Subject: Tracked rover driven by live video

Hello,

We are a small workshop that builds radio-controlled machines to order, each for a single customer. We would like you to design a 3D-printed tracked FPV rover, one steered from a live video picture. We expect to build about ten a year. Our customers repair their own machines, so the mechanical parts should be printable again from a file.

The driver must see ahead, also in the dark, and look from at least 5° below level to 30° above it. He must also see behind when reversing, and hear the surroundings. The picture should reach 50 m in the open, on 5.8 GHz at no more than 25 mW.

The rover also carries a GoPro Hero3+ in its clear housing, 135 g, and the film must not be spoilt by vibration. The housing ends in two prongs, each 3 mm thick and 15 mm across, 6.2 mm between their middles, for an M5 thumbscrew. The camera should tilt by hand at least 70° forward and back.

It will run on floors, paving and dry gravel paths, in dust, at 5 to 35 °C, but not in water. It should do 2.5 m/s on the flat, climb a 25° ramp, turn on the spot and pass over a 10 mm stone. We want 24 minutes of driving from a 7.4 V pack at an average of 35 W. The pack must change without tools, and one switch must stop the drive.

To fit our carrying case it may be 260 mm wide, 250 mm long and 175 mm high with the camera on, and weigh 2 kg.

We have a small lathe and mill, a laser cutter, resin and filament printers and an electronics bench. Outside firms do sheet metal, casting, powder printing, rubber and plastic moulding and circuit boards for us, and we buy from the hobby trade and the usual catalogues.

Regards

**Design reasoning**

**What the tracks must pull**

1. **Load cases, at the 2 kg limit.**
   - A 25° ramp needs 2 × 9.81 × sin 25° = 8.3 N. A sprocket that moves 12 links of 15.5 mm per turn has a working radius of 29.6 mm, so each side needs 0.12 N m.
   - A turn on the spot, with friction of 0.8, 155 mm of track on the ground and 192 mm between the tracks, needs about 3.2 N per track, or 0.09 N m.
   - The worst case is a jammed track with the motor stalled.

2. **Two slow-wound 540 motors, geared 4:1.** An 80-turn 540 runs at 5,500 rpm on 7.4 V and draws 10 A stalled.
   - Geared 4:1 it gives 0.47 N m stalled at the sprocket. The ramp takes a quarter of that.
   - Direct drive would give about 0.13 N m stalled, hardly more than the ramp takes, so the rover would creep up it near stall. A faster winding would need more reduction, and so a larger wheel or a second gear stage.
   - Free speed is 1,375 / 60 × 0.186 = 4.3 m/s. At a working torque of 0.11 N m it falls to about 3.3 m/s.
   - The stalled pull is 0.47 / 0.0296 = 16 N per track, and up to 32 N on a wheel that the track wraps.

**Fitting motors, battery and cameras between two tracks**

3. **Motors lengthwise, one in each side.** A motor with its shaft and tabs is 69 mm long. Two in line across the hull would take 138 mm of width just where the 105 mm battery ends and the rear camera sits. Lengthwise, each fits a hull 48 mm thick and leaves the middle free. The price is a bevel pair whose mesh must be set.

4. **Three sections.** A centre body 101 mm wide holds battery, cameras and radio. Each side unit holds its motor, speed controller and track, and comes off whole. One large shell would save joints, but a side couldn't then go to the bench on its own.

5. **Belly height.** The axles stand 35.9 mm up and the hull's radius is 24 mm, which leaves 11.9 mm.

**Bevel drive and rear axle**

6. **Sintered PA12 gears, 8 and 32 teeth, module 1.25.** Tooth force at stall is 0.47 / 0.0166 = 28 N at mid-face. Over a 7 mm face and a mean module of 1.04, with a form factor of 0.25, that is about 15 MPa. Powder printing forms the fine teeth without supports.

7. **One ABS mount sets the mesh.** It holds the motor's face 33 mm from the rear axle and carries that axle in its boss. A 0.5 mm shim, chosen at assembly, sets the backlash. ABS stands the motor's heat better than PETG.

8. **Bearings inside the bevel wheel.** Two 624 bearings sit 25 mm apart, with the sprocket's middle between them. The M4 axle clamps their inner rings through an aluminium spacer.

**A track that can be repaired and tensioned**

9. **32 printed links a side.** A one-piece belt has no joints, but one cut scraps it. Each link hinges on two screw pins, 2.5 mm thick, that thread into the knuckles and turn in the next link's tongue. Tapered teeth enter funnel-shaped pockets and guide the track sideways.

10. **Rubber treads.** Hard plastic slides on smooth floors. A natural-rubber chevron buttons into each link and is glued. At 640 a year a simple two-plate mould suits it. Customers can't mould their own, so spares print in soft TPU from the same file, road face down. The flanks lean out by 1.2 mm in 3 mm at most, or 22°, and the barbs stand out 0.4 mm, so they need no support.

11. **Front sprocket on an eccentric.** An axle in a plain slot holds only by friction along the track's pull. An eccentric of 1.5 mm throw gives that pull little leverage and sets finely. It moves the sprocket 2.25 mm forward, which takes up 4.5 mm of loop.

12. **Axles held at both ends.** An outer frame on three pillars closes each side. Printed distances scatter, so one spigot locates in a round seat, one in a slot, and the third stands clear. The side's joint to the body works the same way.

**Seeing, hearing and filming**

13. **Driving camera on its own tilt axis.** A 9 g servo turns a cradle from 10° down to 35° up, with a steel pin as second bearing. The lens rim sweeps a radius of 20.3 mm inside a shell of 21.6 mm. A fixed rear camera, a 1 W headlight and a microphone complete the set.

14. **Action camera on four rubber balls.** A rigid post would pass on the track's beat. Two plates with 8 mm between them carry the balls, and the hinge stands within 1 mm of the middle of the ball pattern. If the balls pulled out, nothing else would hold the camera, so a nylon tie runs through both plates. Its 3 mm of slack leave the balls free to work.

**Supply, stop and leads**

15. **Two-cell 2,200 mAh pack.** It holds 16.3 Wh, or 28 minutes at 35 W. Two stalled motors draw 20 A, so the board has a 20 A fuse and the pack an XT60 plug; each 10 A branch has an XT30. A rocker in the tail works a power transistor that cuts both drives.

16. **Leads pass round the battery,** so it lifts straight out. They enter the sides through windows in the body's walls, and the tilting camera's lead has a slack bow.

**Making**

- Filament, PETG: body, covers, lid, latch bar, frames, sprockets, small wheels, links, camera brackets, damper plates, spacers, controller mounts and tow plug. A piece that bends lies with its layers along the bending, and one that holds a bearing lies with the seat upright. Bearing seats are reamed and link bores drilled.
- Filament, PETG, then turned: the eccentrics' journals.
- Filament, ABS: motor mounts and headlight holder.
- Powder, PA12: pinions and bevel wheels, then reamed.
- Moulded rubber: treads; spares also in filament, soft TPU. Outside firm: circuit board.
- Bought: motors, heat sinks, controllers, radio, cameras, servo, battery, bearings, pins, screws, inserts, magnets, damper balls and safety tie.

**Assembly and service**

1. Press in the bearings and melt in the inserts; glue magnets, wheel pins and treads.
2. Fit each motor to its mount. Turn the pinion's set screw a quarter turn past touching, no further, or the hub may burst.
3. Fill each inner frame from its open side, add the wheels and outer frame, then lay and pin the track on the bench.
4. Screw each side to the body with three screws and the rear axle's inner nut. Holes in the outer frame and front sprocket let the key through, so a side comes off again with its track on.
5. Lower the camera holders, board and radio through the hatch, and plug in the leads.
6. Strap in the battery and slide on the covers. Close the safety tie through both damper plates with 3 mm of slack. Screw the camera mount and latch bar to the lid, hook its tail under the rim and snap its front down.

**Check against the brief**

- Size: met, 232 × 227 × 155 mm of the 260 × 250 × 175 allowed.
- Mass: estimated at 1.7 kg, but densely filled prints could bring it to the 2 kg limit or past it; to be weighed. If it is over, frames and sprockets need a sparser fill.
- Speed: met by calculation, 3.3 m/s at working torque, where 2.5 is asked.
- Ramp and turn: torque suffices, but at 2 kg the ramp takes slightly more than the working torque of 0.11 N m. Grip, and heat on long climbs, are to be tested.
- 10 mm stone: met, 11.9 mm.
- 24 minutes: 28 on paper; the controllers' 6.8 V cut-off will take some. To be tested, also at 5 °C, where a pack gives less.
- Driving view: met, 10° down to 35° up for the 5° and 30° needed. At full down the cradle clears the latch bar by only 0.9 mm, at 5° by 1.6 mm.
- Rear view: met by the fixed camera in the tail, switched in by radio. The headlight's reach, and hearing over the drive's own noise, are to be tested.
- Video at 50 m with 25 mW: to be tested.
- Action camera: fits its prongs and its hinge tilts 80° or more each way against 70°, met. Whether the balls hold it there is still open; see below. Steadiness is to be tested.
- Battery without tools: met, with a snap-on lid, a strap and a plug.
- One stop switch: met on the flat, where it cuts both drives. Missed on a ramp, where the rover rolls on; see braking below.
- Printable parts: met, though the gears need a powder printer and some bores and journals are finished by machine. Spare treads print in soft TPU, whose grip on smooth floors has to be tested against the rubber's.
- Dust and heat: to be tested. The gears are shut in and the bearings shielded, but nothing is sealed.

Still open, the first two until the changes named there are made. The model that follows has neither change, and it can't be released without them:
- Protection from heat is missed. Pushing for minutes with slipping tracks would heat the motors beyond what PETG bears. A thermal switch on each motor must cut both drives before that, at a temperature to be found by test; long climbs may then need pauses, which the buyer has yet to be asked about. The switches' leads and the board's circuit have to be worked out, so that the picture stays on. On a ramp this cut also takes away the controllers' brake, so the switches must come together with the relays below.
- Braking without supply is missed. There is no brake beyond the controllers'. It fails with their supply, so a relay must then short each motor, which holds a roll down the ramp to about 0.12 / 0.47 × 4.3 = 1.1 m/s with cool motors; hot ones brake less, and their roll is to be tested. That is still no standstill: unless the buyer agrees to a slow roll, a mechanical brake must be added. The relays' place has to be worked out: a usual 10 A changeover relay is about 15 mm thick, and only 14 mm lie between controller and motor, with the motor's leads in them.
- Tilted far, the action camera's weight lies outside its four balls and the mount sags. At 70° it is about 19 mm outside, which pulls the far pair with 1.3 × 19 / 22.5 = 1.1 N. Sag and hold must be worked out from the balls' data before release; if they don't suffice, the mount needs stiffer balls or a longer pattern. The slack tie catches it if the balls pull out.

design.py (build123d, millimetres) builds the pieces and their assembly, and ends with product, the parts list, where each made piece names the folder of its shop programs. Its other words: bodies: what moves as one, the first standing still; joins: how the copies of a body hold; joints: a tree, each at 0 in the pose drawn; loops: pins that close a linkage; couples: gears, screws, belts and cables; rolls: how it runs on the floor; cables: drawn only; order: each copy with the way it comes from, and how far; show: about six seconds of the product at work; along: threaded on before the wire is fixed; yearly: how many are made in a year; spec: the ratings, loads, sizes and flows of such a product; drives: what moves each axis; tools: tool points with their payload. Part 1 of 3:

FILE: design.py
"""3D-printed tracked FPV rover with two 540 motors and a damped action-camera mount.

The nose points to -y and the rover's left is +x. Sizes of the hull and of all that it
holds are measured from the middle of the front axle.
"""

from functools import cache
from math import acos, asin, atan, atan2, copysign, cos, degrees, dist, hypot, pi, radians, sin, tan

from build123d import *


ADD, CUT, KEEP = Mode.ADD, Mode.SUBTRACT, Mode.INTERSECT
SIDES = {"left": 1, "right": -1}
GAP = 0.3  # play of a printed fit
FIT = 0.1  # play in a reamed hole
GRIP = 0.08  # interference of a press fit in plastic
LEAD_IN = 0.5

# Track
PITCH, LINKS, TEETH = 15.5, 32, 12
TRACK_X, TRACK_W, LINK_T = 96, 40, 6
BARREL_R = LINK_T / 2
TONGUE_W, TONGUE_ROOT, KNUCKLE_PLAY = 19.8, 5.5, 0.3
SHOULDER = PITCH - BARREL_R - 0.4
HEAD_NOTCH = 2.6
PIN_D, PIN_L, PIN_THREAD_D, PIN_THREAD_L = 2.5, 16, 3, 6.5  # screw pin: threaded in the knuckle, plain in the tongue
LINK_PILOT, LINK_BORE = 2.55, PIN_D + FIT
BORE_Y = PITCH - FIT / 2  # short by the pin's play, so that a pulled track has its pitch
POCKET_W, POCKET_ROOF_W, POCKET_FLOOR = 13.6, 9.2, 1.8  # a funnel that takes the wheels' teeth
TREAD_H, TREAD_BASE, TREAD_TOP, TREAD_START, TREAD_DROP = 3, 5, 3.6, 2.6, 9
PEG_X, PEG_D, PEG_H, BARB_D, BARB_H = 13, 3, 1.8, 3.8, 1.6  # the tread buttons into the link
PEG_Y = TREAD_START + TREAD_BASE / 2 + TREAD_DROP * (1 - 2 * PEG_X / TRACK_W)
STEP = 360 / TEETH
RUN = LINKS // 2 - TEETH // 2  # links in a straight run
PITCH_R = PITCH / 2 / sin(pi / TEETH)
WHEELBASE = RUN * PITCH
AXLE_Z = PITCH_R + BARREL_R + TREAD_H

# Wheels
WHEEL_W, TOOTH_TAPER, SEAT_R, SEAT_LIFT = 12, 2, 3.25, 0.1
ROAD_TEETH = 5
ROAD_R = ROAD_TEETH * PITCH / 2 / pi
SPROCKET = dict(teeth=TEETH, pitch_r=PITCH_R, tip_d=60.8, flank=16)
ROAD_WHEEL = dict(teeth=ROAD_TEETH, pitch_r=ROAD_R, tip_d=27.6, flank=26)
ROAD_Z = ROAD_R - PITCH_R
ROAD_AXLES = [(3.5 * PITCH, ROAD_Z), (6.5 * PITCH, ROAD_Z), (WHEELBASE / 2, -ROAD_Z)]  # the third wheel carries the upper run
WHEEL_IN, WHEEL_OUT = TRACK_X - WHEEL_W / 2, TRACK_X + WHEEL_W / 2
BEARING_W, BEARING_FLOAT, SHIELD_STEP, SHIELD_DEPTH = 5, 0.2, 0.4, 0.7
BEARING = dict(bore=4, inner=6.9, shoulder=11.2, d=13)  # ball bearing 624
FRONT_BEARING = dict(bore=12, inner=14.9, shoulder=19.2, d=21)  # ball bearing 6801
SPACER_D, FRONT_SPACER_D, SPACER_L, AXLE_HOLE = 6.8, 15, 1.5, 4.3
ROAD_PIN_L, ROAD_PIN_SEAT = 26, 5
AXLE_SEAT = BEARING["bore"] + 2 * FIT  # a printed hole that carries a pin or a front axle
KEY_HOLE_D, KEY_HOLE_R = 9, 18.8  # in the front sprocket, for the frame screws

# Tensioner: the front sprocket runs on an eccentric, which its axle clamps between the frames
# It is drawn with the track taut, and moves the sprocket 0.55 back to close the track and 2.25 forward as it wears.
THROW, THROW_ANGLE = 1.5, 30
FRONT_AXLE = -THROW * sin(radians(THROW_ANGLE)), THROW * cos(radians(THROW_ANGLE))
FRONT_AXLE_X, FRONT_AXLE_L = 81, 35
JOURNAL_D, JOURNAL_L = FRONT_BEARING["bore"] - 0.02, SPACER_L + WHEEL_W + BEARING_FLOAT  # turned to a push fit
DIAL_D, DIAL_T, DIAL_HOLE_R, DIAL_HOLES, DIAL_SLOT = 28, 3, 9.5, 8, 70  # a key in one of its holes turns it

# Fastenings
M3_HOLE, M3_HEAD, INSERT_M3, INSERT_L, SHORT_INSERT_L = 3.4, 6.2, 4, 6, 4
M3_COARSE_HOLE = 3.6  # ISO 273 coarse, where a spigot locates the piece and the screws only clamp it
SPIGOT_FLOAT = 0.6  # further room in the seats that need not locate
M3_NUT, M4_NUT, M5_NUT = (5.5, 2.4), (7, 2.8), (8, 4)  # across flats and height; the M4 is a bolt's head
PILOT_3, PILOT_2, COUNTERSINK = 2.4, 1.6, 5.8  # for thread-forming screws
MAGNET_D, MAGNET_H = 6, 2

# Body and covers
HULL_R, WALL, BODY_X, SIDE_WALL = 24, 2.4, 50.5, 3
ROOM_R, ROOM_X = HULL_R - WALL, BODY_X - SIDE_WALL
FLOOR = -ROOM_R
COVER_X, COVER_Y = 44, 1.5
REAR_SEAM_Z, REAR_SEAM_LAND, REAR_COVER_L, REAR_VENTS, REAR_VENT_PITCH = 13, 17.8, 20.7, 9, 7
LIP_L, LIP_PLAY, LIP_WALL = 2.5, 0.2, 1.8  # tongue and groove along the covers' top edges
HATCH_X, HATCH_Y, RIM_Z = 42, 9, 18
EYE = dict(x=0, low_z=0, low_r=12.5, high_z=10.5, high_r=8.3)
LAMP = dict(x=33.5, low_z=4, low_r=11, high_z=12.5, high_r=6.3)
RECESS_EDGE, EYE_COLLAR_Y, EYE_COLLAR_T = 1.8, -14, 1.6
MIC_X, MIC_HOLE, MIC_Y = -24, 4.8, -20
COVER_MAGNET_X, COVER_MAGNET_Z, MAGNET_PAD, MAGNET_PAD_L = 20.5, 18, 9, 4.5
POSTS = [(8, 17), (8, -17), (60, 17)]  # screws of the inner frames
POST_D, SPIGOT_D, SPIGOT_HOLE, SPIGOT_L, POST_FLOOR = 9, 6.5, 6.9, 1.5, 5
LEDGES, LEDGE_W, LEDGE_TOP = ((16, 54), (66, 118)), 3, 21.2  # carry the decks of the inner frames
LEAD_WINDOW, MOTOR_WINDOW = ((16, 53), (-6, 16)), ((68, 124), (-14, 17))
REAR_EYE_D = 19
TOW_Y, TOW_Z, TOW_W, TOW_H, TOW_SCREW = WHEELBASE + 2, -19, 9, 6, (0, WHEELBASE + 7, -21.8)
SWITCH_X, SWITCH_Y, SWITCH_PANEL = 28, WHEELBASE + 19, 1.6

# Lid and its latches
LID_X, LID_Y, LID_T, LID_PROUD = 45.5, 5, 3, 0.6
LID_TOP = HULL_R + LID_PROUD
LID_Z = LID_TOP - LID_T
SLOT_X, SLOT_Y, SLOT_W, SLOT_PITCH, SLOTS = 38.5, 27.5, 2.5, 5.5, 21
LID_PAD_X, LID_PAD_Y, FIRST_SLOT_X, FIRST_SLOT_W = 10, 41, 25, 4
RIB_X, RIB_W, RIB_H = 19, 6, 4
KNOB_X, KNOB_Y, KNOB_W, KNOB_L, KNOB_H = 32.5, 20, 7.5, 6, 3.5
LID_HOLE_X, LID_HOLE_D = 39, 1.6
LATCH_Y, LATCH_Z, LATCH_LEAF, LATCH_ROOT, LATCH_BITE, LATCH_WEDGE, LATCH_TRAVEL, LATCH_SWING = 10, 14.6, 2.8, 4.5, 1.4, 10, 2.6, 1.4
HOOK_X, HOOK_W, HOOK_T, HOOK_BITE, HOOK_Z, LID_TILT = 35, 12, 5, 2.5, 14.6, 4.5  # the tail hooks under the rim

# Inner and outer frames
FRAME_X, FRAME_WALL = WHEEL_IN - SPACER_L, 6
FRAME_ROOM = FRAME_X - FRAME_WALL
VENT_X, VENT_Y, VENT_W, VENT_PITCH, VENTS, BROAD_BAR = 56, 18, 4.4, 7, 19, 6
GRILLE_R, GRILLE_H, GRILLE_PITCH, GRILLES = 13.5, 2.8, 4.3, 6
SLAT_DEPTH, BLIND_VENT_DEPTH, MOTOR_AIR, HEAD_SINK = 4.6, 3, 1.3, 2
ARCH_R, ARCH_ROOM, ARCH_BLEND, ARCH_Y = 26, 23.7, 10, (88, 116)
SKID_H, SKID_RAMP = 1.2, 10
AERIAL_X, AERIAL_Y, AERIAL_Z, AERIAL_SLEEVE, AERIAL_D, AERIAL_LEAN = 57.5, 46, 17, 12, 1.9, 30
OUTER_X, OUTER_T, AXLE_HEAD_X = 106, 6, 110
OUTER_WINDOWS = [(25, 22, 18), (80, 46, 14), (128, 30, 18)]  # middle, length and height
PILLARS = [(45, 8), (WHEELBASE / 2, -16.5), (110, 16.5)]  # join the outer frame to the inner one
PILLAR_D, PILLAR_SPIGOT_D, PILLAR_SCREW_L = 14, 9, 25
PILLAR_HEAD_X = FRAME_X - SPIGOT_L - SHORT_INSERT_L + PILLAR_SCREW_L

# Drive
MODULE, PINION_TEETH, GEAR_TEETH, FACE, PRESSURE, ROOT_ROUND = 1.25, 8, 32, 7, 22.5, 0.4  # the pair runs in PTFE grease
PINION_TOOTH = dict(addendum=1.45, dedendum=1.2, thickness=2.3)
GEAR_TOOTH = dict(addendum=0.8, dedendum=1.85, thickness=1.35)  # 0.28 of backlash, 0.4 under the tips
RATIO = GEAR_TEETH / PINION_TEETH
MOTOR_X, MOTOR_BACK = 68, 33  # from the rover's middle; from the rear axle
MOTOR_Y = WHEELBASE - MOTOR_BACK
MOTOR_D, MOTOR_L, MOTOR_CAP, MOTOR_BOSS, MOTOR_HOLES, MOTOR_TAB_X, MOTOR_TAB_L = 35.8, 50, 7, 13, 25, 11, 6  # 540 motor
SHAFT_D, SHAFT_L, SHAFT_FLAT = 3.175, 13, 1.25
PINION_BORE, PINION_HUB_D, PINION_HUB, SET_SCREW_AT = 3.2, 16, (21, 27.4), 24.2  # lengths from the apex
SET_SCREW_L, SET_NUT_R = 6, 5.8
GEAR_FACE, GEAR_BACK, GEAR_HUB_D, GEAR_SPIGOT_D, GEAR_BOLT_R, GEAR_BOLTS = 5, 9.5, 35, 17, 13, 3
GEAR_HEAD_X = WHEEL_OUT - 3.4
LONG_SPACER_D, LONG_SPACER_L, SHIM_D, SHIM_T = 8, 20, 8, 0.5  # the shim is chosen to set the backlash
GEAR_BEARING_X = MOTOR_X + GEAR_FACE
GEAR_END_X = GEAR_BEARING_X + 2 * BEARING_W + LONG_SPACER_L
MOUNT_T, MOUNT_H, MOUNT_EAR, MOUNT_ARM, MOUNT_EYE, MOUNT_BOSS, MOUNT_SCREW_Z = 5, 38, 8, 8, 16, 10, 15
MOUNT_SCREW_Y = MOTOR_Y + MOUNT_EAR / 2
SINK_Y, SINK_L, SINK_FIN_R = 88.5, 27, 23.4  # the fins back the arched slats

# Electrics
VOLTS = 7.4
ESC_X, ESC_Y, ESC_Z, ESC_W, ESC_L, ESC_CASE, ESC_H = 66.5, 34, -8.5, 26, 36, 13, 18
ESC_LEADS, ESC_POST, ESC_SIGNAL, ESC_MOTOR, ESC_MOTOR_Z = (8.5, 14.5), 0.8, -15, 8, 8.5  # from the middle of its base
SHELF_T, LUG_T, LUG_H, ESC_SCREWS, ESC_SCREW_Z, TIE_W, TIE_T, TIE_Y = 2.5, 8, 9, 22, -13.5, 2.5, 1, -4
BATTERY_W, BATTERY_L, BATTERY_H, BATTERY_Y, RAIL_H, STRAP_W, STRAP_T = 34, 105, 18, 83.5, 3.6, 10, 1.2
BATTERY_Z, RAIL_X, RAIL_L, GUIDE_L = FLOOR + RAIL_H, 11.5, 41, 12
BATTERY_ENDS = BATTERY_Y - BATTERY_L / 2 - 0.5, BATTERY_Y + BATTERY_L / 2 + 0.5
BATTERY_WALL_TOP, BATTERY_LEDGE = -8, 4  # the camera holders carry and stop its ends
BATTERY_LEADS_X, BATTERY_LEADS_Y = (5, 12), 128
BOARD_X, BOARD_Y, BOARD_Z, BOARD_W, BOARD_L, BOARD_T = 33, 84, -16, 26, 96, 1.6
BOARD_TOP = BOARD_Z + BOARD_T
BOARD_SCREWS_Y, BOARD_HOLE = (40, 89, 128), 3.2
BOARD_PADS = {  # middles of the connections
    "left controller": (41, 45.5), "right controller": (26.5, 47.5), "switch": (26, 58.5), "battery": (29.5, 79),
    "headlight": (24, 88), "microphone": (24, 94.5), "front camera": (24, 101.5), "receiver": (24, 109.5), "transmitter": (24, 118.5), "rear camera": (24, 127)}
XT60 = dict(size=(15.6, 8), pins=7.2, hole=4.5, shroud=15.5, nose=7.5, grip=8)
XT30 = dict(size=(10.2, 5.2), pins=5, hole=1.8, shroud=10, nose=5.5, grip=4)
PH_PITCH, ZH_PITCH, PICO_PITCH = 2, 1.5, 1.25  # JST PH, JST ZH and Molex PicoBlade: sockets with as many pins but another use differ in series
RECEIVER_X, RECEIVER_Y, RECEIVER_SIZE, RECEIVER_PLUGS_Y, PLUG_H, PLUG_PINS = -32, 77, (22, 40, 10), (66, 70, 74, 78, 82), 7, 2.54
VTX_X, VTX_Y, VTX_SIZE, VTX_RAISE = -32, 120, (22, 32, 7), 3
DIPOLE_Y, DIPOLE_Z, DIPOLE_D, DIPOLE_ARM, DIPOLE_SEAT = WHEELBASE + 5, -11, 5, 13, 6  # the transmitter's aerial
BUNDLE, BUNDLE_Y, BUNDLE_Z, BUNDLE_TIE_X = 4.8, 25.5, 8.8, -12  # the leads that cross ahead of the battery

# Driving cameras, servo and headlight
CAMERA_W, CAMERA_FRONT, CAMERA_BACK, LENS_D, LENS_Y = 22, -1, 11, 16.5, -18.5
CAMERA_SCREWS, CAMERA_SOCKET_Z, CAMERA_PLATE = 15, 5, 2.4
HORN_CHEEK, PIN_CHEEK, CHEEK_FRONT, HORN_T, HORN_SCREWS = 6.2, 4.5, -6, 1.5, 17
CRADLE_X = -CAMERA_W / 2 - GAP - HORN_CHEEK, CAMERA_W / 2 + GAP + PIN_CHEEK
SERVO_L, SERVO_W, SERVO_END, SERVO_EARS, SERVO_HOLES = 22.8, 12.2, 6.1, 32.3, 27.8  # 9 g servo
SERVO_DOWN, SERVO_UP, SERVO_EAR_T, SERVO_TOP, SERVO_LEAD = 15.9, 6.8, 2.5, 15, 11.9
SERVO_X, SERVO_Y = CRADLE_X[0] + HORN_T - SERVO_TOP, SERVO_L / 2 - SERVO_END
BRACKET_T, BASE_T, FOOT_H, FOOT_W, PIVOT_FOOT_W = 6, 2, 8.5, 8, 7
PIVOT_X, PIVOT_D, PIVOT_L = CRADLE_X[1] + 0.8, 3, 10
STAR_Y, STAR_Z, STAR_D, STAR_T = -16, 3.5, 20, 1.6
STAR_NOTCH_R = 10
STAR_LEADS, STAR_SINK, STAR_SINK_L = (2, STAR_Z + 6.5), 9, 12
LED_HOLDER_W = 15
REAR_CAMERA_Y = WHEELBASE - CAMERA_BACK
BRACKET_X = SERVO_X - FOOT_W, PIVOT_X + PIVOT_FOOT_W
FEET = {  # screws through the floor
    "Servo bracket": [(x, y) for x in (SERVO_X - FOOT_W / 2, PIVOT_X + PIVOT_FOOT_W / 2) for y in (4, 26)],
    "LED holder": [(LAMP["x"] + x, 4) for x in (-3.5, 3.5)],
    "Rear camera holder": [(x, REAR_CAMERA_Y + 3) for x in (-7, 7)]}
CURB, CURB_L, CURB_PLAY = 2, 8, 0.2  # low curbs on the floor guide each holder to its stop

# Rocker switch 21 x 15
ROCKER_L, ROCKER_W, ROCKER_RIM = 21, 15, 2  # rim, in front of the panel
ROCKER_CUT_L, ROCKER_CUT_W, ROCKER_PANEL_MIN, ROCKER_PANEL_MAX = 19.2, 13, 0.8, 2.5
ROCKER_DEPTH, ROCKER_TILT = 12.5, 10
ROCKER_TAB_W, ROCKER_TAB_L, ROCKER_TABS = 4.8, 7.5, [(0, 0), (7, 0)]

# Microphone capsule
MIC_D = 6  # diameter of the can
MIC_H = 2.7  # height of the can, without terminals and cloth (0.2)
MIC_FELT = 4.4  # diameter of the dust cloth
MIC_PORT = 0.8  # sound hole under the cloth
MIC_PITCH = 2.2  # between the terminals
MIC_PAD = 1.3  # solder pad
MIC_PAD_T = 0.2  # how far the solder stands out behind
MIC_PIN_D = 0.4  # pin diameter (a capsule without pins: within the solder)
MIC_PIN_L = 0.2  # how far the pins stand out behind (without pins: the solder's height)

# Damped mount
PLATE_T, LOBE_R, FRONT_BALL, REAR_BALL = 6, 8, (19.5, 20.5), (26.5, 43)
BALLS = [(s * x, y) for x, y in (FRONT_BALL, REAR_BALL) for s in (1, -1)]
BALL_D, BALL_H, BALL_WELL = 14.5, 8, 12
NECK_D, NECK_L, FLANGE_D, FLANGE_T = 8, 2, 10.5, 1.5
UPPER_Z = LID_TOP + PLATE_T + BALL_H
PLATE_SCREW_X, PLATE_SCREW_Y = 6, 29
HINGE_Y, HINGE_Z, PRONG_R, PRONG_T, PRONG_SLOT, PRONGS_X, NUT_X = 31, 59, 7.5, 3, 3.2, 9, -6.5  # GoPro prong hinge
PRONG_PITCH = (PRONG_T + PRONG_SLOT) / 2
NUT_COLLAR_D = 12.4
CATCH_X, CATCH_HOLE, CATCH_GROOVE, CATCH_SLACK = (-24.5, -17), 5, 1.2, 3  # a safety tie round the edge of both plates

# Action camera, from its hinge
CASE_W, CASE_Y, CASE_Z, CASE_WALL = 63, (-13.5, 13.5), (8.5, 54.5), 2
ACTION_W, ACTION_D, ACTION_H = 59, 21, 41
PORT_X, PORT_Z, PORT_W, PORT_H, PORT_Y = 14, 38.5, 35, 33, -20.5
PORT_WINDOW, PORT_FLANGE, BUTTON_D, BUTTON_FLANGE = (25, 23, 1.5), (27, 25, 2), 11, (12.2, 0.6)
DISPLAY_X, DISPLAY_Z, DISPLAY_W, DISPLAY_H = -17, 38.5, 12.5, 15.5
BUTTONS = [((-17.5, CASE_Y[0], 22), (0, -1, 0)), ((-16, -3, CASE_Z[1]), (0, 0, 1)), ((-CASE_W / 2, 0, 21.5), (-1, 0, 0))]
LIGHTS = [(-7, 25.5), (-7, 18.5)]
CASE_RIB_X, CASE_RIB_W, CASE_RIB_L, CASE_RIB_H, CASE_BROW, CASE_DOOR_Y = 24.5, 1.6, 4.5, 0.6, 1.2, 9


def both(size):
    return -size, size


def around(middle, size):
    return middle - size / 2, middle + size / 2


def across(x):
    """A sketch plane whose coordinates are y and z; it extrudes toward +x."""
    return Plane.YZ.offset(x)


def facing(y):
    """A sketch plane whose coordinates are x and z; it extrudes toward the nose."""
    return Plane.XZ.offset(-y)


def block(xs, ys, zs, mode=ADD):
    with Locations(tuple(sum(span) / 2 for span in (xs, ys, zs))):
        Box(*(abs(b - a) for a, b in (xs, ys, zs)), mode=mode)


def rod(d, start, end, mode=ADD):
    way = Vector(end) - Vector(start)
    with Locations(Plane(origin=start, z_dir=way).location):
        Cylinder(d / 2, way.length, align=(Align.CENTER, Align.CENTER, Align.MIN), mode=mode)


def bore(d, start, end):
    rod(d, start, end, CUT)


def turned(*outline, mode=ADD):
    """Revolves an outline of (radius, z) about z."""
    with BuildSketch(Plane.XZ) as section:
        Polygon(*outline, align=None)
    revolve(section.sketch, Axis.Z, mode=mode)


def mouth(d, at, way):
    """The lead-in of a hole that runs from at along way."""
    with Locations(Plane(origin=at, z_dir=way).location):
        Cone(d / 2 + LEAD_IN, d / 2, LEAD_IN, align=(Align.CENTER, Align.CENTER, Align.MIN), mode=CUT)


def spigot_seats(places, d, face, depth):
    """Three seats in a side face: the last is round and locates, the farthest from it is a slot that points at it and clocks, the third stands clear."""
    *others, home = places
    clear, far = sorted(others, key=lambda place: dist(place, home))
    with BuildSketch(across(face)) as seats:
        with Locations(home):
            Circle(d / 2)
        with Locations(far):
            SlotOverall(d + SPIGOT_FLOAT, d, rotation=degrees(atan2(home[1] - far[1], home[0] - far[0])))
        with Locations(clear):
            Circle((d + SPIGOT_FLOAT) / 2)
    extrude(seats.sketch, amount=depth, dir=(-copysign(1, face), 0, 0), mode=CUT)


def hull_form(radius, x0, x1):
    """The hull's side outline, half-round about both axles."""
    with BuildPart() as form:
        with BuildSketch(across(x0)):
            with Locations((WHEELBASE / 2, 0)):
                SlotCenterToCenter(WHEELBASE, 2 * radius)
        extrude(amount=x1 - x0)
    return form.part


# ---------------------------------------------------------------- body, covers and lid

def recess(x, low_z, low_r, high_z, high_r):
    """An egg-shaped opening in the nose."""
    lean = asin((low_r - high_r) / (high_z - low_z))
    rim = [(r * cos(lean), z + r * sin(lean)) for z, r in ((low_z, low_r), (high_z, high_r))]
    with BuildSketch(facing(0)) as egg:
        with BuildLine():
            ThreePointArc((x - rim[0][0], rim[0][1]), (x, low_z - low_r), (x + rim[0][0], rim[0][1]))
            ThreePointArc((x - rim[1][0], rim[1][1]), (x, high_z + high_r), (x + rim[1][0], rim[1][1]))
            for s in (1, -1):
                Line(*[(x + s * u, z) for u, z in rim])
        make_face()
    return egg.sketch


@cache
def centre_skin():
    """The shell from which the body and both covers are cut."""
    with BuildPart() as skin:
        add(hull_form(HULL_R, -BODY_X, BODY_X))
        add(hull_form(ROOM_R, -ROOM_X, ROOM_X), mode=CUT)
        for opening in (EYE, LAMP):
            extrude(recess(**opening), amount=HULL_R, dir=(0, -1, 0), mode=CUT)
        nose = skin.faces().filter_by(lambda f: f.center().Y < 0 and len(f.inner_wires()) == 2).sort_by(SortBy.AREA)[-1]
        fillet([e for wire in nose.inner_wires() for e in wire.edges()], RECESS_EDGE)
        bore(MIC_HOLE, (MIC_X, MIC_Y, 0), (MIC_X, -HULL_R - 1, 0))
    return skin.part


def front_cover_room(gap):
    with BuildPart() as room:
        with BuildSketch(facing(COVER_Y)):
            Polygon((gap - COVER_X, gap), (LAMP["x"], gap), (LAMP["x"], LAMP["high_z"] + gap), (COVER_X - gap, LAMP["high_z"] + gap),
                    (COVER_X - gap, 2 * HULL_R), (gap - COVER_X, 2 * HULL_R), align=None)
        extrude(amount=2 * HULL_R)
    return room.part


def rear_cover_room(gap):
    with BuildPart() as room:
        block(both(COVER_X - gap), (WHEELBASE - COVER_Y, WHEELBASE + HULL_R), (REAR_SEAM_Z + gap, 2 * HULL_R))
    return room.part


def cover_fastening(face_y, way):
    """Two pads under the deck hold a cover's magnets; the groove between them takes the body's tongue"""
    back = face_y + way * (LIP_L + LIP_PLAY + LIP_WALL)
    between_pads = both(COVER_MAGNET_X - MAGNET_PAD / 2)
    block(both(COVER_MAGNET_X), (face_y, back), (RIM_Z - LIP_PLAY - LIP_WALL, ROOM_R + 1))
    for x in both(COVER_MAGNET_X):
        rod(MAGNET_PAD, (x, face_y, COVER_MAGNET_Z), (x, back, COVER_MAGNET_Z))
        block(around(x, MAGNET_PAD), (face_y, back), (COVER_MAGNET_Z, ROOM_R + 1))
        bore(MAGNET_D + GAP, (x, face_y, COVER_MAGNET_Z), (x, face_y + way * MAGNET_H, COVER_MAGNET_Z))
    block(between_pads, (face_y, face_y + way * (LIP_L + LIP_PLAY)), (RIM_Z - LIP_PLAY, ROOM_R - FIT), CUT)


def cover_tongue(face_y, way):
    """It carries a cover's top edge from side to side, but for the magnets"""
    tip, top = face_y + way * LIP_L, ROOM_R - FIT - LIP_PLAY
    with BuildPart() as tongue:
        with BuildSketch(across(0)) as section:
            with Locations(((face_y + tip) / 2, (RIM_Z + top) / 2)):
                Rectangle(LIP_L, top - RIM_Z)
            chamfer(section.vertices().filter_by(lambda v: abs(v.X - tip) < FIT), LEAD_IN)
        extrude(section.sketch, amount=COVER_X, both=True)
        for x in both(COVER_MAGNET_X):
            block(around(x, MAGNET_PAD + 2 * GAP), (face_y, tip), (RIM_Z, top), CUT)
    return tongue.part


def holder_seats():
    """Curbs with flared mouths, into which the holders slide along the floor"""
    seats = [(BRACKET_X, 0, 1), (around(LAMP["x"], LED_HOLDER_W), 0, 1), (both(CAMERA_W / 2), REAR_CAMERA_Y + FOOT_W, -1)]
    with BuildPart() as curbs:
        for (x0, x1), stop, way in seats:
            block((x0 - CURB_PLAY - CURB, x1 + CURB_PLAY + CURB), (stop - way * CURB, stop + way * CURB_L), (FLOOR - 1, FLOOR + CURB))
        for (x0, x1), stop, way in seats:
            side = [(CURB_PLAY, stop), (CURB_PLAY, stop + way * (CURB_L - CURB)), (CURB_PLAY + LEAD_IN, stop + way * CURB_L)]
            with BuildSketch(Plane.XY.offset(FLOOR)) as channel:
                Polygon(*[(x1 + x, y) for x, y in side], *[(x0 - x, y) for x, y in side[::-1]], align=None)
            extrude(channel.sketch, amount=CURB, dir=(0, 0, 1), mode=CUT)
    return curbs.part


def make_body():
    hatch = HATCH_Y, WHEELBASE - HATCH_Y
    rails = around(BATTERY_Y, RAIL_L)
    with BuildPart() as body:
        add(centre_skin())
        # rim of the hatch
        block(both(ROOM_X), (COVER_Y, WHEELBASE - COVER_Y), (RIM_Z, ROOM_R + 1))
        block(both(HATCH_X), hatch, (RIM_Z, HULL_R), CUT)
        add([front_cover_room(0), rear_cover_room(0)], mode=CUT)
        block(both(COVER_X), (WHEELBASE, WHEELBASE + REAR_SEAM_LAND), (0, REAR_SEAM_Z), CUT)  # the seam's overhanging edge ends in a land
        for face_y, way in ((COVER_Y, 1), (WHEELBASE - COVER_Y, -1)):
            add(cover_tongue(face_y, -way))
            for x in both(COVER_MAGNET_X):
                rod(MAGNET_PAD, (x, face_y, COVER_MAGNET_Z), (x, face_y + way * MAGNET_PAD_L, COVER_MAGNET_Z))
                bore(MAGNET_D + GAP, (x, face_y, COVER_MAGNET_Z), (x, face_y + way * MAGNET_H, COVER_MAGNET_Z))
        block(both(LID_X + GAP), (LID_Y - GAP, WHEELBASE - LID_Y + GAP), (LID_Z, HULL_R), CUT)  # the lid's rebate
        # side walls: seats and ledges for the inner frames, the rear axle, windows for leads and air
        for s in SIDES.values():
            for y, z in POSTS:
                rod(POST_D - 0.4, (s * ROOM_X, y, z), (s * HATCH_X, y, z))
                block((s * ROOM_X, s * HATCH_X), around(y, POST_D - 0.4), (z, ROOM_R * z / abs(z)))
                bore(INSERT_M3, (s * BODY_X, y, z), (s * HATCH_X, y, z))
            spigot_seats(POSTS, SPIGOT_HOLE, s * BODY_X, SPIGOT_L + GAP)
            bore(AXLE_HOLE, (s * BODY_X, WHEELBASE, 0), (s * ROOM_X, WHEELBASE, 0))
            for ys, zs in (LEAD_WINDOW, MOTOR_WINDOW):
                with BuildSketch(across(s * ROOM_X)):
                    with Locations((sum(ys) / 2, sum(zs) / 2)):
                        RectangleRounded(ys[1] - ys[0], zs[1] - zs[0], 4)
                extrude(amount=s * SIDE_WALL, mode=CUT)
            for start, end in LEDGES:
                with BuildSketch(facing(end)):
                    Polygon(*[(s * (BODY_X + x), LEDGE_TOP - z) for x, z in ((0, 0), (0, LEDGE_W + 1), (LEDGE_W, 1), (LEDGE_W, 0))][::s], align=None)
                extrude(amount=end - start)
        # battery rails with a tunnel for the strap
        for s in (1, -1):
            block((s * RAIL_X, s * BATTERY_W / 2), rails, (FLOOR, BATTERY_Z))
            for y, way in zip(rails, (1, -1)):  # side guides
                block((s * RAIL_X, s * (BATTERY_W / 2 + 2)), (y, y + way * GUIDE_L), (FLOOR, BATTERY_Z + 4))
        block(both(BATTERY_W / 2 + GAP), rails, (BATTERY_Z, 0), CUT)
        block(both(BATTERY_W / 2), around(BATTERY_Y, STRAP_W + 0.8), (FLOOR, FLOOR + RAIL_H / 2), CUT)
        # posts of the board, ribs under the transmitter, screws of the holders
        for y in BOARD_SCREWS_Y:
            rod(7, (BOARD_X, y, FLOOR), (BOARD_X, y, BOARD_Z))
            bore(PILOT_3, (BOARD_X, y, BOARD_Z), (BOARD_X, y, FLOOR - 1))
        for x in around(VTX_X, VTX_SIZE[0] - 6):
            block(around(x, 4), around(VTX_Y, VTX_SIZE[1]), (FLOOR, FLOOR + VTX_RAISE))
        add(holder_seats())
        with Locations(*[Location((x, y, -HULL_R), (180, 0, 0)) for foot in FEET.values() for x, y in foot]):
            CounterSinkHole(M3_HOLE / 2, COUNTERSINK / 2, WALL, 90)
        # the camera's recess runs on inward below the seam
        with BuildPart():
            rod(2 * (EYE["low_r"] + EYE_COLLAR_T), (0, EYE_COLLAR_Y, 0), (0, -HULL_R, 0))
            add(hull_form(ROOM_R + FIT, -ROOM_X, ROOM_X), mode=KEEP)
            bore(2 * (EYE["low_r"] + FIT), (0, 0, 0), (0, -HULL_R, 0))
            add(front_cover_room(0), mode=CUT)
        # microphone seat behind the small hole
        with BuildPart():
            rod(MIC_D + 3.6, (MIC_X, MIC_Y + MIC_H, 0), (MIC_X, -HULL_R, 0))
            add(hull_form(ROOM_R + 1, -ROOM_X, ROOM_X), mode=KEEP)
            add(front_cover_room(0) - hull_form(ROOM_R - GAP, -ROOM_X, ROOM_X), mode=CUT)
        bore(MIC_D + GAP, (MIC_X, MIC_Y + MIC_H, 0), (MIC_X, MIC_Y, 0))
        bore(MIC_HOLE, (MIC_X, MIC_Y, 0), (MIC_X, -HULL_R - 1, 0))
        # tail: switch panel, tow socket, seat of the video aerial and the rear camera's eye
        with BuildPart():
            block(around(SWITCH_X, ROCKER_L + 7), (SWITCH_Y - SWITCH_PANEL, WHEELBASE + HULL_R), both(ROCKER_W / 2 + 3.3))
            block(both(TOW_W / 2 + 2.5), (TOW_Y, WHEELBASE + HULL_R), (-HULL_R, TOW_Z + TOW_H + 2.4))
            rod(DIPOLE_D + 4, (VTX_X, DIPOLE_Y, -HULL_R), (VTX_X, DIPOLE_Y, DIPOLE_Z + DIPOLE_SEAT))
            add(hull_form(HULL_R - 0.5, -ROOM_X, ROOM_X), mode=KEEP)
        bore(DIPOLE_D + GAP, (VTX_X, DIPOLE_Y, DIPOLE_Z), (VTX_X, DIPOLE_Y, 0))
        mouth(DIPOLE_D + GAP, (VTX_X, DIPOLE_Y, DIPOLE_Z + DIPOLE_SEAT), (0, 0, -1))
        block(around(VTX_X, 2), (WHEELBASE, DIPOLE_Y + 1), (FLOOR + VTX_RAISE, 0), CUT)  # for its lead
        block(around(SWITCH_X, ROCKER_L + 2), (SWITCH_Y, SWITCH_Y + HULL_R), both(ROCKER_W / 2 + 1.1), CUT)
        block(around(SWITCH_X, ROCKER_CUT_L + 2 * FIT), (WHEELBASE, SWITCH_Y), both(ROCKER_CUT_W / 2 + FIT), CUT)
        block(both(TOW_W / 2 + GAP), (TOW_Y, WHEELBASE + HULL_R), (TOW_Z, TOW_Z + TOW_H + 0.4), CUT)
        with Locations(Location(TOW_SCREW, (180, 0, 0))):
            CounterSinkHole(M3_HOLE / 2, COUNTERSINK / 2, 2 * TOW_H, 90)
        bore(REAR_EYE_D, (0, WHEELBASE, 0), (0, WHEELBASE + HULL_R, 0))
    return body.part


def make_front_cover():
    with BuildPart() as cover:
        add(centre_skin())
        add(front_cover_room(GAP), mode=KEEP)
        cover_fastening(COVER_Y, -1)
    return cover.part


def make_rear_cover():
    with BuildPart() as cover:
        add(centre_skin())
        add(rear_cover_room(GAP), mode=KEEP)
        block(both(COVER_X), (WHEELBASE - COVER_Y + REAR_COVER_L, WHEELBASE + HULL_R), both(HULL_R), CUT)  # its lower edge ends in a land
        with BuildSketch(Plane.XY):
            with Locations((0, WHEELBASE + 9.5)):
                with GridLocations(REAR_VENT_PITCH, 1, REAR_VENTS, 1):
                    SlotOverall(9, SLOT_W, rotation=90)
        extrude(amount=HULL_R, mode=CUT)
        cover_fastening(WHEELBASE - COVER_Y, 1)
    return cover.part


def make_lid():
    rim = WHEELBASE - HATCH_Y
    stem, toe = rim - GAP, rim + HOOK_BITE
    with BuildPart() as lid:
        with BuildSketch(Plane.XY.offset(LID_Z)):
            with Locations((0, WHEELBASE / 2)):
                Rectangle(2 * LID_X, WHEELBASE - 2 * LID_Y)
            with Locations(*[(0, SLOT_Y + k * SLOT_PITCH) for k in range(1, SLOTS)]):
                Rectangle(2 * SLOT_X, SLOT_W, mode=CUT)
            for y, width in ((KNOB_Y + 1, FIRST_SLOT_W), (SLOT_Y, SLOT_W)):  # two short slots leave the knobs their stops
                with Locations((0, y)):
                    Rectangle(2 * FIRST_SLOT_X, width, mode=CUT)
            with Locations((0, (LID_Y + LID_PAD_Y) / 2)):
                Rectangle(2 * LID_PAD_X, LID_PAD_Y - LID_Y)
            with Locations(*[(x, KNOB_Y + (LATCH_TRAVEL - GAP) / 2) for x in both(KNOB_X - LATCH_SWING / 2)]):
                Rectangle(KNOB_W + LATCH_SWING + 2 * GAP, KNOB_L + LATCH_TRAVEL + GAP, mode=CUT)
            with Locations(*[(x, KNOB_Y + 1) for x in both(LID_HOLE_X)]):
                Circle(LID_HOLE_D / 2, mode=CUT)
            with Locations(*[(x, PLATE_SCREW_Y) for x in both(PLATE_SCREW_X)]):
                Circle(M3_HOLE / 2, mode=CUT)
        extrude(amount=LID_T)
        for x in (-RIB_X, 0, RIB_X):  # ribs spread a push over many slats
            block(around(x, RIB_W), (KNOB_Y + FIRST_SLOT_W if x else LID_PAD_Y, stem - 1), (LID_Z - RIB_H, LID_Z))
        for x in both(HOOK_X):  # the toe's slope lets the lid swing up
            with BuildSketch(across(x)):
                Polygon((stem - HOOK_T, LID_Z), (stem - HOOK_T, HOOK_Z), (toe - 1, HOOK_Z), (toe, HOOK_Z + 1), (toe, RIM_Z - LIP_PLAY),
                        (stem, RIM_Z - LIP_PLAY - GAP), (stem, LID_Z), align=None)
            extrude(amount=HOOK_W / 2, both=True)
    return lid.part


def make_latch_bar():
    """Two leaves under the lid. Each carries a knob, and a bolt that wedges under the hatch's rim."""
    tip, rise = HATCH_Y - LATCH_BITE, tan(radians(LATCH_WEDGE))
    with BuildPart() as bar:
        with BuildSketch(Plane.XY.offset(LATCH_Z)) as plan:
            with Locations((0, LATCH_Y)):
                Rectangle(2 * KNOB_X, LATCH_LEAF, align=(Align.CENTER, Align.MIN))
                Rectangle(2 * LATCH_ROOT, KNOB_Y - LATCH_Y, align=(Align.CENTER, Align.MIN))
            with Locations((0, KNOB_Y - 2)):
                Rectangle(2 * LID_PAD_X, LID_PAD_Y + 1 - KNOB_Y, align=(Align.CENTER, Align.MIN))
            with Locations(*[(x, LATCH_Y) for x in both(KNOB_X)]):
                Rectangle(KNOB_W, KNOB_Y - LATCH_Y, align=(Align.CENTER, Align.MIN))
            fillet(plan.vertices().group_by(Axis.Y)[1], 1)
            with Locations(*[(x, PLATE_SCREW_Y) for x in both(PLATE_SCREW_X)]):
                Circle(M3_HOLE / 2, mode=CUT)
        extrude(amount=LID_Z - LATCH_Z)
        for s in (1, -1):
            x = s * KNOB_X
            block((s * LATCH_ROOT, s * HATCH_X), (LATCH_Y, KNOB_Y - KNOB_L / 2), (LID_Z - 0.4, LID_Z), CUT)  # the leaf swings clear of the lid
            block(around(x, KNOB_W), around(KNOB_Y, KNOB_L), (LATCH_Z, LID_TOP + KNOB_H))
            with BuildSketch(across(x)):
                Polygon((LATCH_Y, LATCH_Z), (LATCH_Y, RIM_Z + (LATCH_Y - HATCH_Y) * rise), (tip, RIM_Z - LATCH_BITE * rise), (tip, RIM_Z - 0.8), align=None)
            extrude(amount=KNOB_W / 2, both=True)
        chamfer(bar.edges().group_by(Axis.Z)[-1], 0.4)
    return bar.part


def make_tow_plug():
    """Closes the socket of the tow bar, flush with the tail"""
    x, y, _ = TOW_SCREW
    with BuildPart() as plug:
        block(both(TOW_W / 2), (TOW_Y, WHEELBASE + HULL_R), (TOW_Z, TOW_Z + TOW_H))
        add(hull_form(HULL_R, -TOW_W, TOW_W), mode=KEEP)
        chamfer(plug.edges().group_by(Axis.Y)[0], 0.6)
        bore(PILOT_3, (x, y, TOW_Z), (x, y, TOW_Z + TOW_H))
    return plug.part


# ---------------------------------------------------------------- side frames

@cache
def make_left_inner_frame():
    vents = [VENT_Y + k * VENT_PITCH for k in range(VENTS) if k != BROAD_BAR]
    bulkhead, pad = (MOTOR_Y, MOTOR_Y + MOUNT_T), FRONT_AXLE_X - M4_NUT[1]
    with BuildPart() as frame:
        add(hull_form(HULL_R, BODY_X, FRAME_X))
        # the slats arch over the motor's heat sink
        with BuildPart():
            with BuildSketch(facing(ARCH_Y[1])) as arch:
                with Locations((MOTOR_X, 0)):
                    Circle(ARCH_R)
                    Rectangle(2 * (ARCH_R + 1), 2 * HULL_R)
                fillet(arch.vertices().filter_by(lambda v: v.Y > 0 and abs(v.X - MOTOR_X) < ARCH_R), ARCH_BLEND)
            extrude(amount=ARCH_Y[1] - ARCH_Y[0])
            block((VENT_X, FRAME_ROOM), ARCH_Y, (ROOM_R, ARCH_R + 1), KEEP)
        with BuildSketch(across(FRAME_ROOM)):  # a skid under the track keeps a slack run off the arch
            Polygon((ARCH_Y[0] - SKID_RAMP, HULL_R), (ARCH_Y[1] + SKID_RAMP, HULL_R), (ARCH_Y[1], HULL_R + SKID_H), (ARCH_Y[0], HULL_R + SKID_H), align=None)
        extrude(amount=FRAME_WALL)
        add(hull_form(ROOM_R, BODY_X, FRAME_ROOM), mode=CUT)
        with BuildPart():  # the slats of deck and nose are deeper than the wall
            add(hull_form(HULL_R - 1, BODY_X + WALL, FRAME_ROOM))
            add(hull_form(HULL_R - SLAT_DEPTH, BODY_X, FRAME_ROOM), mode=CUT)
            block((BODY_X, FRAME_ROOM), (-HULL_R, vents[-1] + VENT_W), both(HULL_R), KEEP)
            block((BODY_X, FRAME_ROOM), (POSTS[0][0], WHEELBASE), (-HULL_R, 0), CUT)
            block((BODY_X, VENT_X), (POSTS[0][0], MOTOR_Y), (0, HULL_R), CUT)
            bore(2 * ROOM_R, (BODY_X, WHEELBASE, 0), (FRAME_ROOM, WHEELBASE, 0))
        for s in (1, -1):  # with the motor mount, two sills shut the gears in
            block((BODY_X, FRAME_ROOM), bulkhead, (s * (MOUNT_H / 2 + GAP), s * ROOM_R))
        with BuildPart(mode=CUT):
            rod(2 * ARCH_ROOM, (MOTOR_X, ARCH_Y[0], 0), (MOTOR_X, ARCH_Y[1], 0))
            block((VENT_X, FRAME_ROOM), ARCH_Y, (0, ARCH_R), KEEP)
        for y in vents:  # deck vents; those over the gears are blind
            block((VENT_X, FRAME_ROOM), around(y, VENT_W), (HULL_R - BLIND_VENT_DEPTH if y > MOTOR_Y else 0, ARCH_R + 1), CUT)
        block((VENT_X, FRAME_ROOM), around(VENT_Y + BROAD_BAR * VENT_PITCH, VENT_W + 1), (-HULL_R, 0), CUT)  # drain
        with BuildSketch(facing(0)):  # nose grille
            with Locations((VENT_X + GRILLE_R, 0)):
                Circle(GRILLE_R)
                Rectangle(GRILLE_R, 2 * GRILLE_R, align=(Align.MIN, Align.CENTER))
            with Locations(((VENT_X + FRAME_ROOM) / 2, 0)):
                with GridLocations(1, GRILLE_PITCH, 1, GRILLES):
                    Rectangle(FRAME_ROOM - VENT_X, GRILLE_H, mode=KEEP)
        extrude(amount=HULL_R, mode=CUT)
        # seat of the aerial
        block((VENT_X, AERIAL_X + 2.4), around(AERIAL_Y, VENT_W), (ROOM_R, HULL_R))
        bore(AERIAL_D + GAP, (AERIAL_X, AERIAL_Y, ROOM_R), (AERIAL_X, AERIAL_Y, HULL_R))
        # posts whose spigots enter the body
        for y, z in POSTS:
            rod(POST_D + 0.6, (BODY_X, y, z), (FRAME_ROOM, y, z))
            block((BODY_X, FRAME_ROOM), around(y, POST_D + 0.6), (z, ROOM_R * z / abs(z)))
            rod(SPIGOT_D, (BODY_X - SPIGOT_L, y, z), (BODY_X, y, z))
        chamfer(frame.edges().group_by(Axis.X)[0], 0.4)
        for y, z in POSTS:
            bore(M3_COARSE_HOLE, (BODY_X - SPIGOT_L, y, z), (FRAME_X, y, z))
            bore(M3_HEAD, (BODY_X + POST_FLOOR, y, z), (FRAME_X, y, z))
        # outer wall: room for the motor and the gear's hub, seats of axles and pillars, screws of the mounts
        bore(MOTOR_D + 2 * MOTOR_AIR, (MOTOR_X, MOTOR_Y - MOTOR_L - 2, 0), (MOTOR_X, MOTOR_Y, 0))
        bore(GEAR_HUB_D + 1, (FRAME_ROOM, WHEELBASE, 0), (FRAME_X, WHEELBASE, 0))
        rod(2 * M4_NUT[0], (pad, *FRONT_AXLE), (FRAME_ROOM, *FRONT_AXLE))
        with BuildSketch(across(pad)):
            with Locations(FRONT_AXLE):
                RegularPolygon((M4_NUT[0] + GAP) / 2, 6, major_radius=False, rotation=90)
        extrude(amount=FRONT_AXLE_X - pad, mode=CUT)
        bore(AXLE_SEAT, (FRONT_AXLE_X, *FRONT_AXLE), (FRAME_X, *FRONT_AXLE))
        mouth(AXLE_SEAT, (FRONT_AXLE_X, *FRONT_AXLE), (1, 0, 0))
        for y, z in ROAD_AXLES:
            bore(AXLE_SEAT, (FRAME_X - ROAD_PIN_SEAT, y, z), (FRAME_X, y, z))
            bore(PILOT_3, (FRAME_ROOM, y, z), (FRAME_X, y, z))  # to drive the pin out
            mouth(AXLE_SEAT, (FRAME_X, y, z), (-1, 0, 0))
        spigot_seats(PILLARS, PILLAR_SPIGOT_D + GAP, FRAME_X, SPIGOT_L)
        for y, z in PILLARS:
            bore(INSERT_M3, (FRAME_ROOM, y, z), (FRAME_X, y, z))
        for y, z in [*[(MOUNT_SCREW_Y, z) for z in both(MOUNT_SCREW_Z)], *[(y, ESC_SCREW_Z) for y in around(ESC_Y, ESC_SCREWS)]]:
            bore(M3_HOLE, (FRAME_ROOM, y, z), (FRAME_X, y, z))
            bore(M3_HEAD, (FRAME_X - HEAD_SINK, y, z), (FRAME_X, y, z))
    return frame.part


def make_right_inner_frame():
    with BuildPart() as frame:
        add(mirror(make_left_inner_frame(), Plane.YZ, mode=Mode.PRIVATE))
    return frame.part


@cache
def make_left_outer_frame():
    outside, pin_end = OUTER_X + OUTER_T, FRAME_X - ROAD_PIN_SEAT + ROAD_PIN_L + GAP
    with BuildPart() as frame:
        add(hull_form(HULL_R, OUTER_X, outside))
        chamfer(frame.edges().group_by(Axis.X)[-1], 0.8)
        with BuildSketch(across(OUTER_X)):
            for y, length, height in OUTER_WINDOWS:
                with Locations((y, 0)):
                    SlotOverall(length, height)
            with Locations(*POSTS):  # the frame screws pass here
                Circle(M3_HEAD / 2)
            with Locations(*[(WHEELBASE - y, z) for y, z in POSTS[:2]]):  # for accessories
                Circle(M3_HOLE / 2)
            with BuildLine(mode=Mode.PRIVATE):  # a key turns the eccentric through this slot
                swing = CenterArc(FRONT_AXLE, DIAL_HOLE_R, 180 - DIAL_SLOT / 2, DIAL_SLOT)
            SlotArc(swing, M3_HOLE)
        extrude(amount=OUTER_T, mode=CUT)
        for y, z in PILLARS:
            rod(PILLAR_D, (FRAME_X, y, z), (OUTER_X, y, z))
            rod(PILLAR_SPIGOT_D, (FRAME_X - SPIGOT_L + GAP, y, z), (FRAME_X, y, z))
        chamfer(frame.edges().group_by(Axis.X)[0], LEAD_IN)
        for y, z in PILLARS:
            bore(M3_COARSE_HOLE, (FRAME_ROOM, y, z), (outside, y, z))
            bore(M3_HEAD, (PILLAR_HEAD_X, y, z), (outside, y, z))
        # cones that meet the inner rings only
        for (y, z), tip in [((WHEELBASE, 0), GEAR_END_X), *[(axle, WHEEL_OUT + GAP) for axle in ROAD_AXLES]]:
            with Locations(Location((OUTER_X, y, z), (0, -90, 0))):
                Cone(6, LONG_SPACER_D / 2, OUTER_X - tip, align=(Align.CENTER, Align.CENTER, Align.MIN))
            bore(AXLE_HOLE if z == 0 else AXLE_SEAT, (tip, y, z), (AXLE_HEAD_X if z == 0 else pin_end, y, z))
            mouth(AXLE_HOLE - GAP, (tip, y, z), (1, 0, 0))
        bore(7.6, (AXLE_HEAD_X, WHEELBASE, 0), (outside, WHEELBASE, 0))
        bore(AXLE_SEAT, (OUTER_X, *FRONT_AXLE), (outside, *FRONT_AXLE))
        mouth(AXLE_SEAT, (OUTER_X, *FRONT_AXLE), (1, 0, 0))
        bore(11, (AXLE_HEAD_X, *FRONT_AXLE), (outside, *FRONT_AXLE))
    return frame.part


def make_right_outer_frame():
    with BuildPart() as frame:
        add(mirror(make_left_outer_frame(), Plane.YZ, mode=Mode.PRIVATE))
    return frame.part

# ---------------------------------------------------------------- track

def make_link():
    """x across the track, y from the screws to the tongue's bore, z outward."""
    knuckle_x = TONGUE_W / 2 + KNUCKLE_PLAY
    with BuildPart() as link:
        with BuildSketch(across(0)):
            with BuildLine():
                Polyline((-BARREL_R, 0), (-BARREL_R, BARREL_R - 0.8), (0.8 - BARREL_R, BARREL_R), (SHOULDER, BARREL_R), (SHOULDER, -BARREL_R), (0, -BARREL_R))
                RadiusArc((0, -BARREL_R), (-BARREL_R, 0), BARREL_R)
            make_face()
        extrude(amount=TRACK_W / 2, both=True)
        block(both(knuckle_x), (-BARREL_R, TONGUE_ROOT), both(BARREL_R), CUT)
        for s in (1, -1):
            block((s * (TRACK_W / 2 - HEAD_NOTCH), s * TRACK_W / 2), (-BARREL_R, TREAD_START), both(BARREL_R), CUT)
        with BuildSketch(across(0)):  # tongue
            with BuildLine():
                Polyline((PITCH, -BARREL_R), (SHOULDER, -BARREL_R), (SHOULDER, BARREL_R), (PITCH + BARREL_R, BARREL_R), (PITCH + BARREL_R, 0))
                RadiusArc((PITCH + BARREL_R, 0), (PITCH, -BARREL_R), BARREL_R)
            make_face()
        extrude(amount=TONGUE_W / 2, both=True)
        with BuildPart(mode=CUT):  # the pocket leaves the barrel that the teeth drive
            with BuildSketch(across(0)):
                with BuildLine():
                    Polyline((PITCH - BARREL_R, 0), (PITCH - BARREL_R, POCKET_FLOOR), (0, POCKET_FLOOR), (0, -BARREL_R), (PITCH, -BARREL_R))
                    RadiusArc((PITCH, -BARREL_R), (PITCH - BARREL_R, 0), BARREL_R)
                make_face()
            extrude(amount=POCKET_W / 2, both=True)
            with BuildSketch(facing(PITCH)):
                Polygon((-POCKET_W / 2, -BARREL_R), (POCKET_W / 2, -BARREL_R), (POCKET_ROOF_W / 2, POCKET_FLOOR), (-POCKET_ROOF_W / 2, POCKET_FLOOR), align=None)
            extrude(amount=PITCH, mode=KEEP)
        bore(LINK_PILOT, (-TRACK_W / 2, 0, 0), (TRACK_W / 2, 0, 0))
        bore(LINK_BORE, (-TONGUE_W / 2, BORE_Y, 0), (TONGUE_W / 2, BORE_Y, 0))
        for x in both(PEG_X):
            bore(PEG_D, (x, PEG_Y, BARREL_R), (x, PEG_Y, -BARREL_R))
            bore(BARB_D + 2 * GAP, (x, PEG_Y, BARREL_R - PEG_H), (x, PEG_Y, -BARREL_R))
    return link.part


def chevron(z, half, width):
    ends = TREAD_START + TREAD_BASE / 2 + TREAD_DROP * (1 - 2 * half / TRACK_W)
    tip = TREAD_START + TREAD_BASE / 2 + TREAD_DROP
    with BuildSketch(Plane.XY.offset(z)) as outline:
        Polygon((-half, ends - width / 2), (0, tip - width / 2), (half, ends - width / 2),
                (half, ends + width / 2), (0, tip + width / 2), (-half, ends + width / 2), align=None)
    return outline.sketch


def make_tread():
    with BuildPart() as tread:
        loft([chevron(BARREL_R, TRACK_W / 2, TREAD_BASE), chevron(BARREL_R + TREAD_H, TRACK_W / 2 - 1.2, TREAD_TOP)], ruled=True)
        for x in both(PEG_X):
            rod(PEG_D, (x, PEG_Y, BARREL_R), (x, PEG_Y, BARREL_R - PEG_H))
            with Locations((x, PEG_Y, BARREL_R - PEG_H)):
                Cone(PEG_D / 2 - GAP, BARB_D / 2, BARB_H, align=(Align.CENTER, Align.CENTER, Align.MAX))
    return tread.part


# ---------------------------------------------------------------- wheels and drive

def toothed_wheel(teeth, pitch_r, tip_d, flank):
    """Round seats for the links' barrels, opening into straight flanks. A seat lies on +x. The teeth taper, and so find the pockets."""
    lean, root = radians(flank), pitch_r - BARREL_R
    foot = (-SEAT_R * sin(lean), SEAT_R * cos(lean))
    end = (foot[0] + SEAT_R * cos(lean), foot[1] + SEAT_R * sin(lean))
    with BuildSketch() as seat:
        with BuildLine():
            ThreePointArc(foot, (-SEAT_R, 0), (foot[0], -foot[1]))
            Polyline(foot, end, (end[0], -end[1]), (foot[0], -foot[1]))
        make_face()
    with BuildPart() as wheel:
        turned((0, 0), (root, 0), (tip_d / 2, TOOTH_TAPER), (tip_d / 2, WHEEL_W - TOOTH_TAPER), (root, WHEEL_W), (0, WHEEL_W))
        with BuildSketch():
            with PolarLocations(pitch_r + SEAT_LIFT, teeth):
                add(seat.sketch)
        extrude(amount=WHEEL_W, mode=CUT)
    return wheel.part


def bearing_seat(bearing, face, way, depth=BEARING_W):
    """A seat with a lead-in, and a sloped shoulder that prints without support and meets the outer ring only."""
    r, shoulder, floor = (bearing["d"] - GRIP) / 2, bearing["shoulder"] / 2, face + way * depth
    turned((0, face), (r + 0.4, face), (r, face + way * 0.4), (r, floor), (r - 0.3, floor), (shoulder, floor + way * 0.7),
           (shoulder, floor + way * 1.2), (0, floor + way * 1.2), mode=CUT)


def make_front_sprocket():
    with BuildPart() as sprocket:
        add(toothed_wheel(**SPROCKET))
        bearing_seat(FRONT_BEARING, 0, 1)
        bearing_seat(FRONT_BEARING, WHEEL_W, -1)
        with PolarLocations(KEY_HOLE_R, TEETH // 2, start_angle=STEP):
            Hole(KEY_HOLE_D / 2)
    return sprocket.part


def make_rear_sprocket():
    """It sits on the bevel gear's spigot, and its closed web shields the gap round the gear's hub."""
    with BuildPart() as sprocket:
        add(toothed_wheel(**SPROCKET))
        Hole((GEAR_SPIGOT_D + GAP) / 2)
        mouth(GEAR_SPIGOT_D + GAP, (0, 0, 0), (0, 0, 1))
        with Locations((0, 0, WHEEL_W)):
            with PolarLocations(GEAR_BOLT_R, GEAR_BOLTS):
                CounterBoreHole(M3_COARSE_HOLE / 2, M3_HEAD / 2, WHEEL_OUT - GEAR_HEAD_X)
    return sprocket.part


def make_road_wheel():
    with BuildPart() as wheel:
        add(toothed_wheel(**ROAD_WHEEL))
        bearing_seat(BEARING, 0, 1)
        bearing_seat(BEARING, WHEEL_W, -1)
    return wheel.part


def make_spacer(outside=SPACER_D, inside=AXLE_HOLE):
    with BuildPart() as spacer:
        with BuildSketch():
            Circle(outside / 2)
            Circle(inside / 2, mode=CUT)
        extrude(amount=SPACER_L)
    return spacer.part


def make_front_spacer():
    return make_spacer(FRONT_SPACER_D, FRONT_BEARING["bore"] + 2 * FIT)


def make_eccentric():
    """The axle passes along z; the journal of the front bearings and the dial stand off it toward +x."""
    length = OUTER_X - FRAME_X
    with BuildPart() as eccentric:
        rod(JOURNAL_D, (THROW, 0, 0), (THROW, 0, JOURNAL_L))
        chamfer(eccentric.edges().group_by(Axis.Z)[0], GAP)
        rod(FRONT_SPACER_D, (THROW, 0, JOURNAL_L), (THROW, 0, length))
        rod(DIAL_D, (THROW, 0, length - DIAL_T), (THROW, 0, length))
        Hole(AXLE_SEAT / 2)
        mouth(AXLE_SEAT, (0, 0, 0), (0, 0, 1))
        with Locations((0, 0, length)):
            with PolarLocations(DIAL_HOLE_R, DIAL_HOLES, start_angle=180 / DIAL_HOLES):
                Hole(1.5, DIAL_T - 1)
    return eccentric.part


CONE = MODULE * hypot(PINION_TEETH, GEAR_TEETH) / 2
TOE = 1 - FACE / CONE


def heel_point(teeth, height):
    """(radius, z) on the back cone, so far above the pitch cone. The apex is the origin."""
    angle = asin(MODULE * teeth / 2 / CONE)
    return CONE * sin(angle) + height * cos(angle), CONE * cos(angle) - height * sin(angle)


def toe_point(teeth, height):
    return tuple(TOE * v for v in heel_point(teeth, height))


def bevel_gap(teeth, addendum, dedendum, thickness):
    """The room between two straight bevel teeth: an involute with a round root on the back cone, drawn toward the apex."""
    angle = asin(MODULE * teeth / 2 / CONE)
    pitch_r = CONE * tan(angle)
    base_r = pitch_r * cos(radians(PRESSURE))
    involute = lambda r: tan(acos(min(base_r / r, 1))) - acos(min(base_r / r, 1))
    half = lambda r: (pi * MODULE - thickness) / 2 / pitch_r + involute(r) - involute(pitch_r)
    low = max(base_r, pitch_r - dedendum + ROOT_ROUND)
    radii = [low + (pitch_r + addendum + 0.15 - low) * k / 5 for k in range(6)]
    flank = [(r * cos(half(r)) - pitch_r, r * sin(half(r))) for r in radii]
    sections = []
    for size in (TOE - 0.15, 1.1):
        plane = Plane(origin=(size * CONE * sin(angle), 0, size * CONE * cos(angle)), x_dir=(cos(angle), 0, -sin(angle)), z_dir=(sin(angle), 0, cos(angle)))
        at = lambda points, s: [(size * u, s * size * v) for u, v in points]
        with BuildSketch(plane) as section:
            with BuildLine():
                for s in (1, -1):
                    Spline(*at(flank, s))
                ThreePointArc(*at([flank[0], (-dedendum, 0)], 1), *at(flank[:1], -1))
                Polyline(*at([flank[-1], (addendum + 1, flank[-1][1])], 1), *at([(addendum + 1, flank[-1][1]), flank[-1]], -1))
            make_face()
        sections.append(section.sketch)
    with BuildPart() as gap:
        loft(sections, ruled=True)
    return gap.part
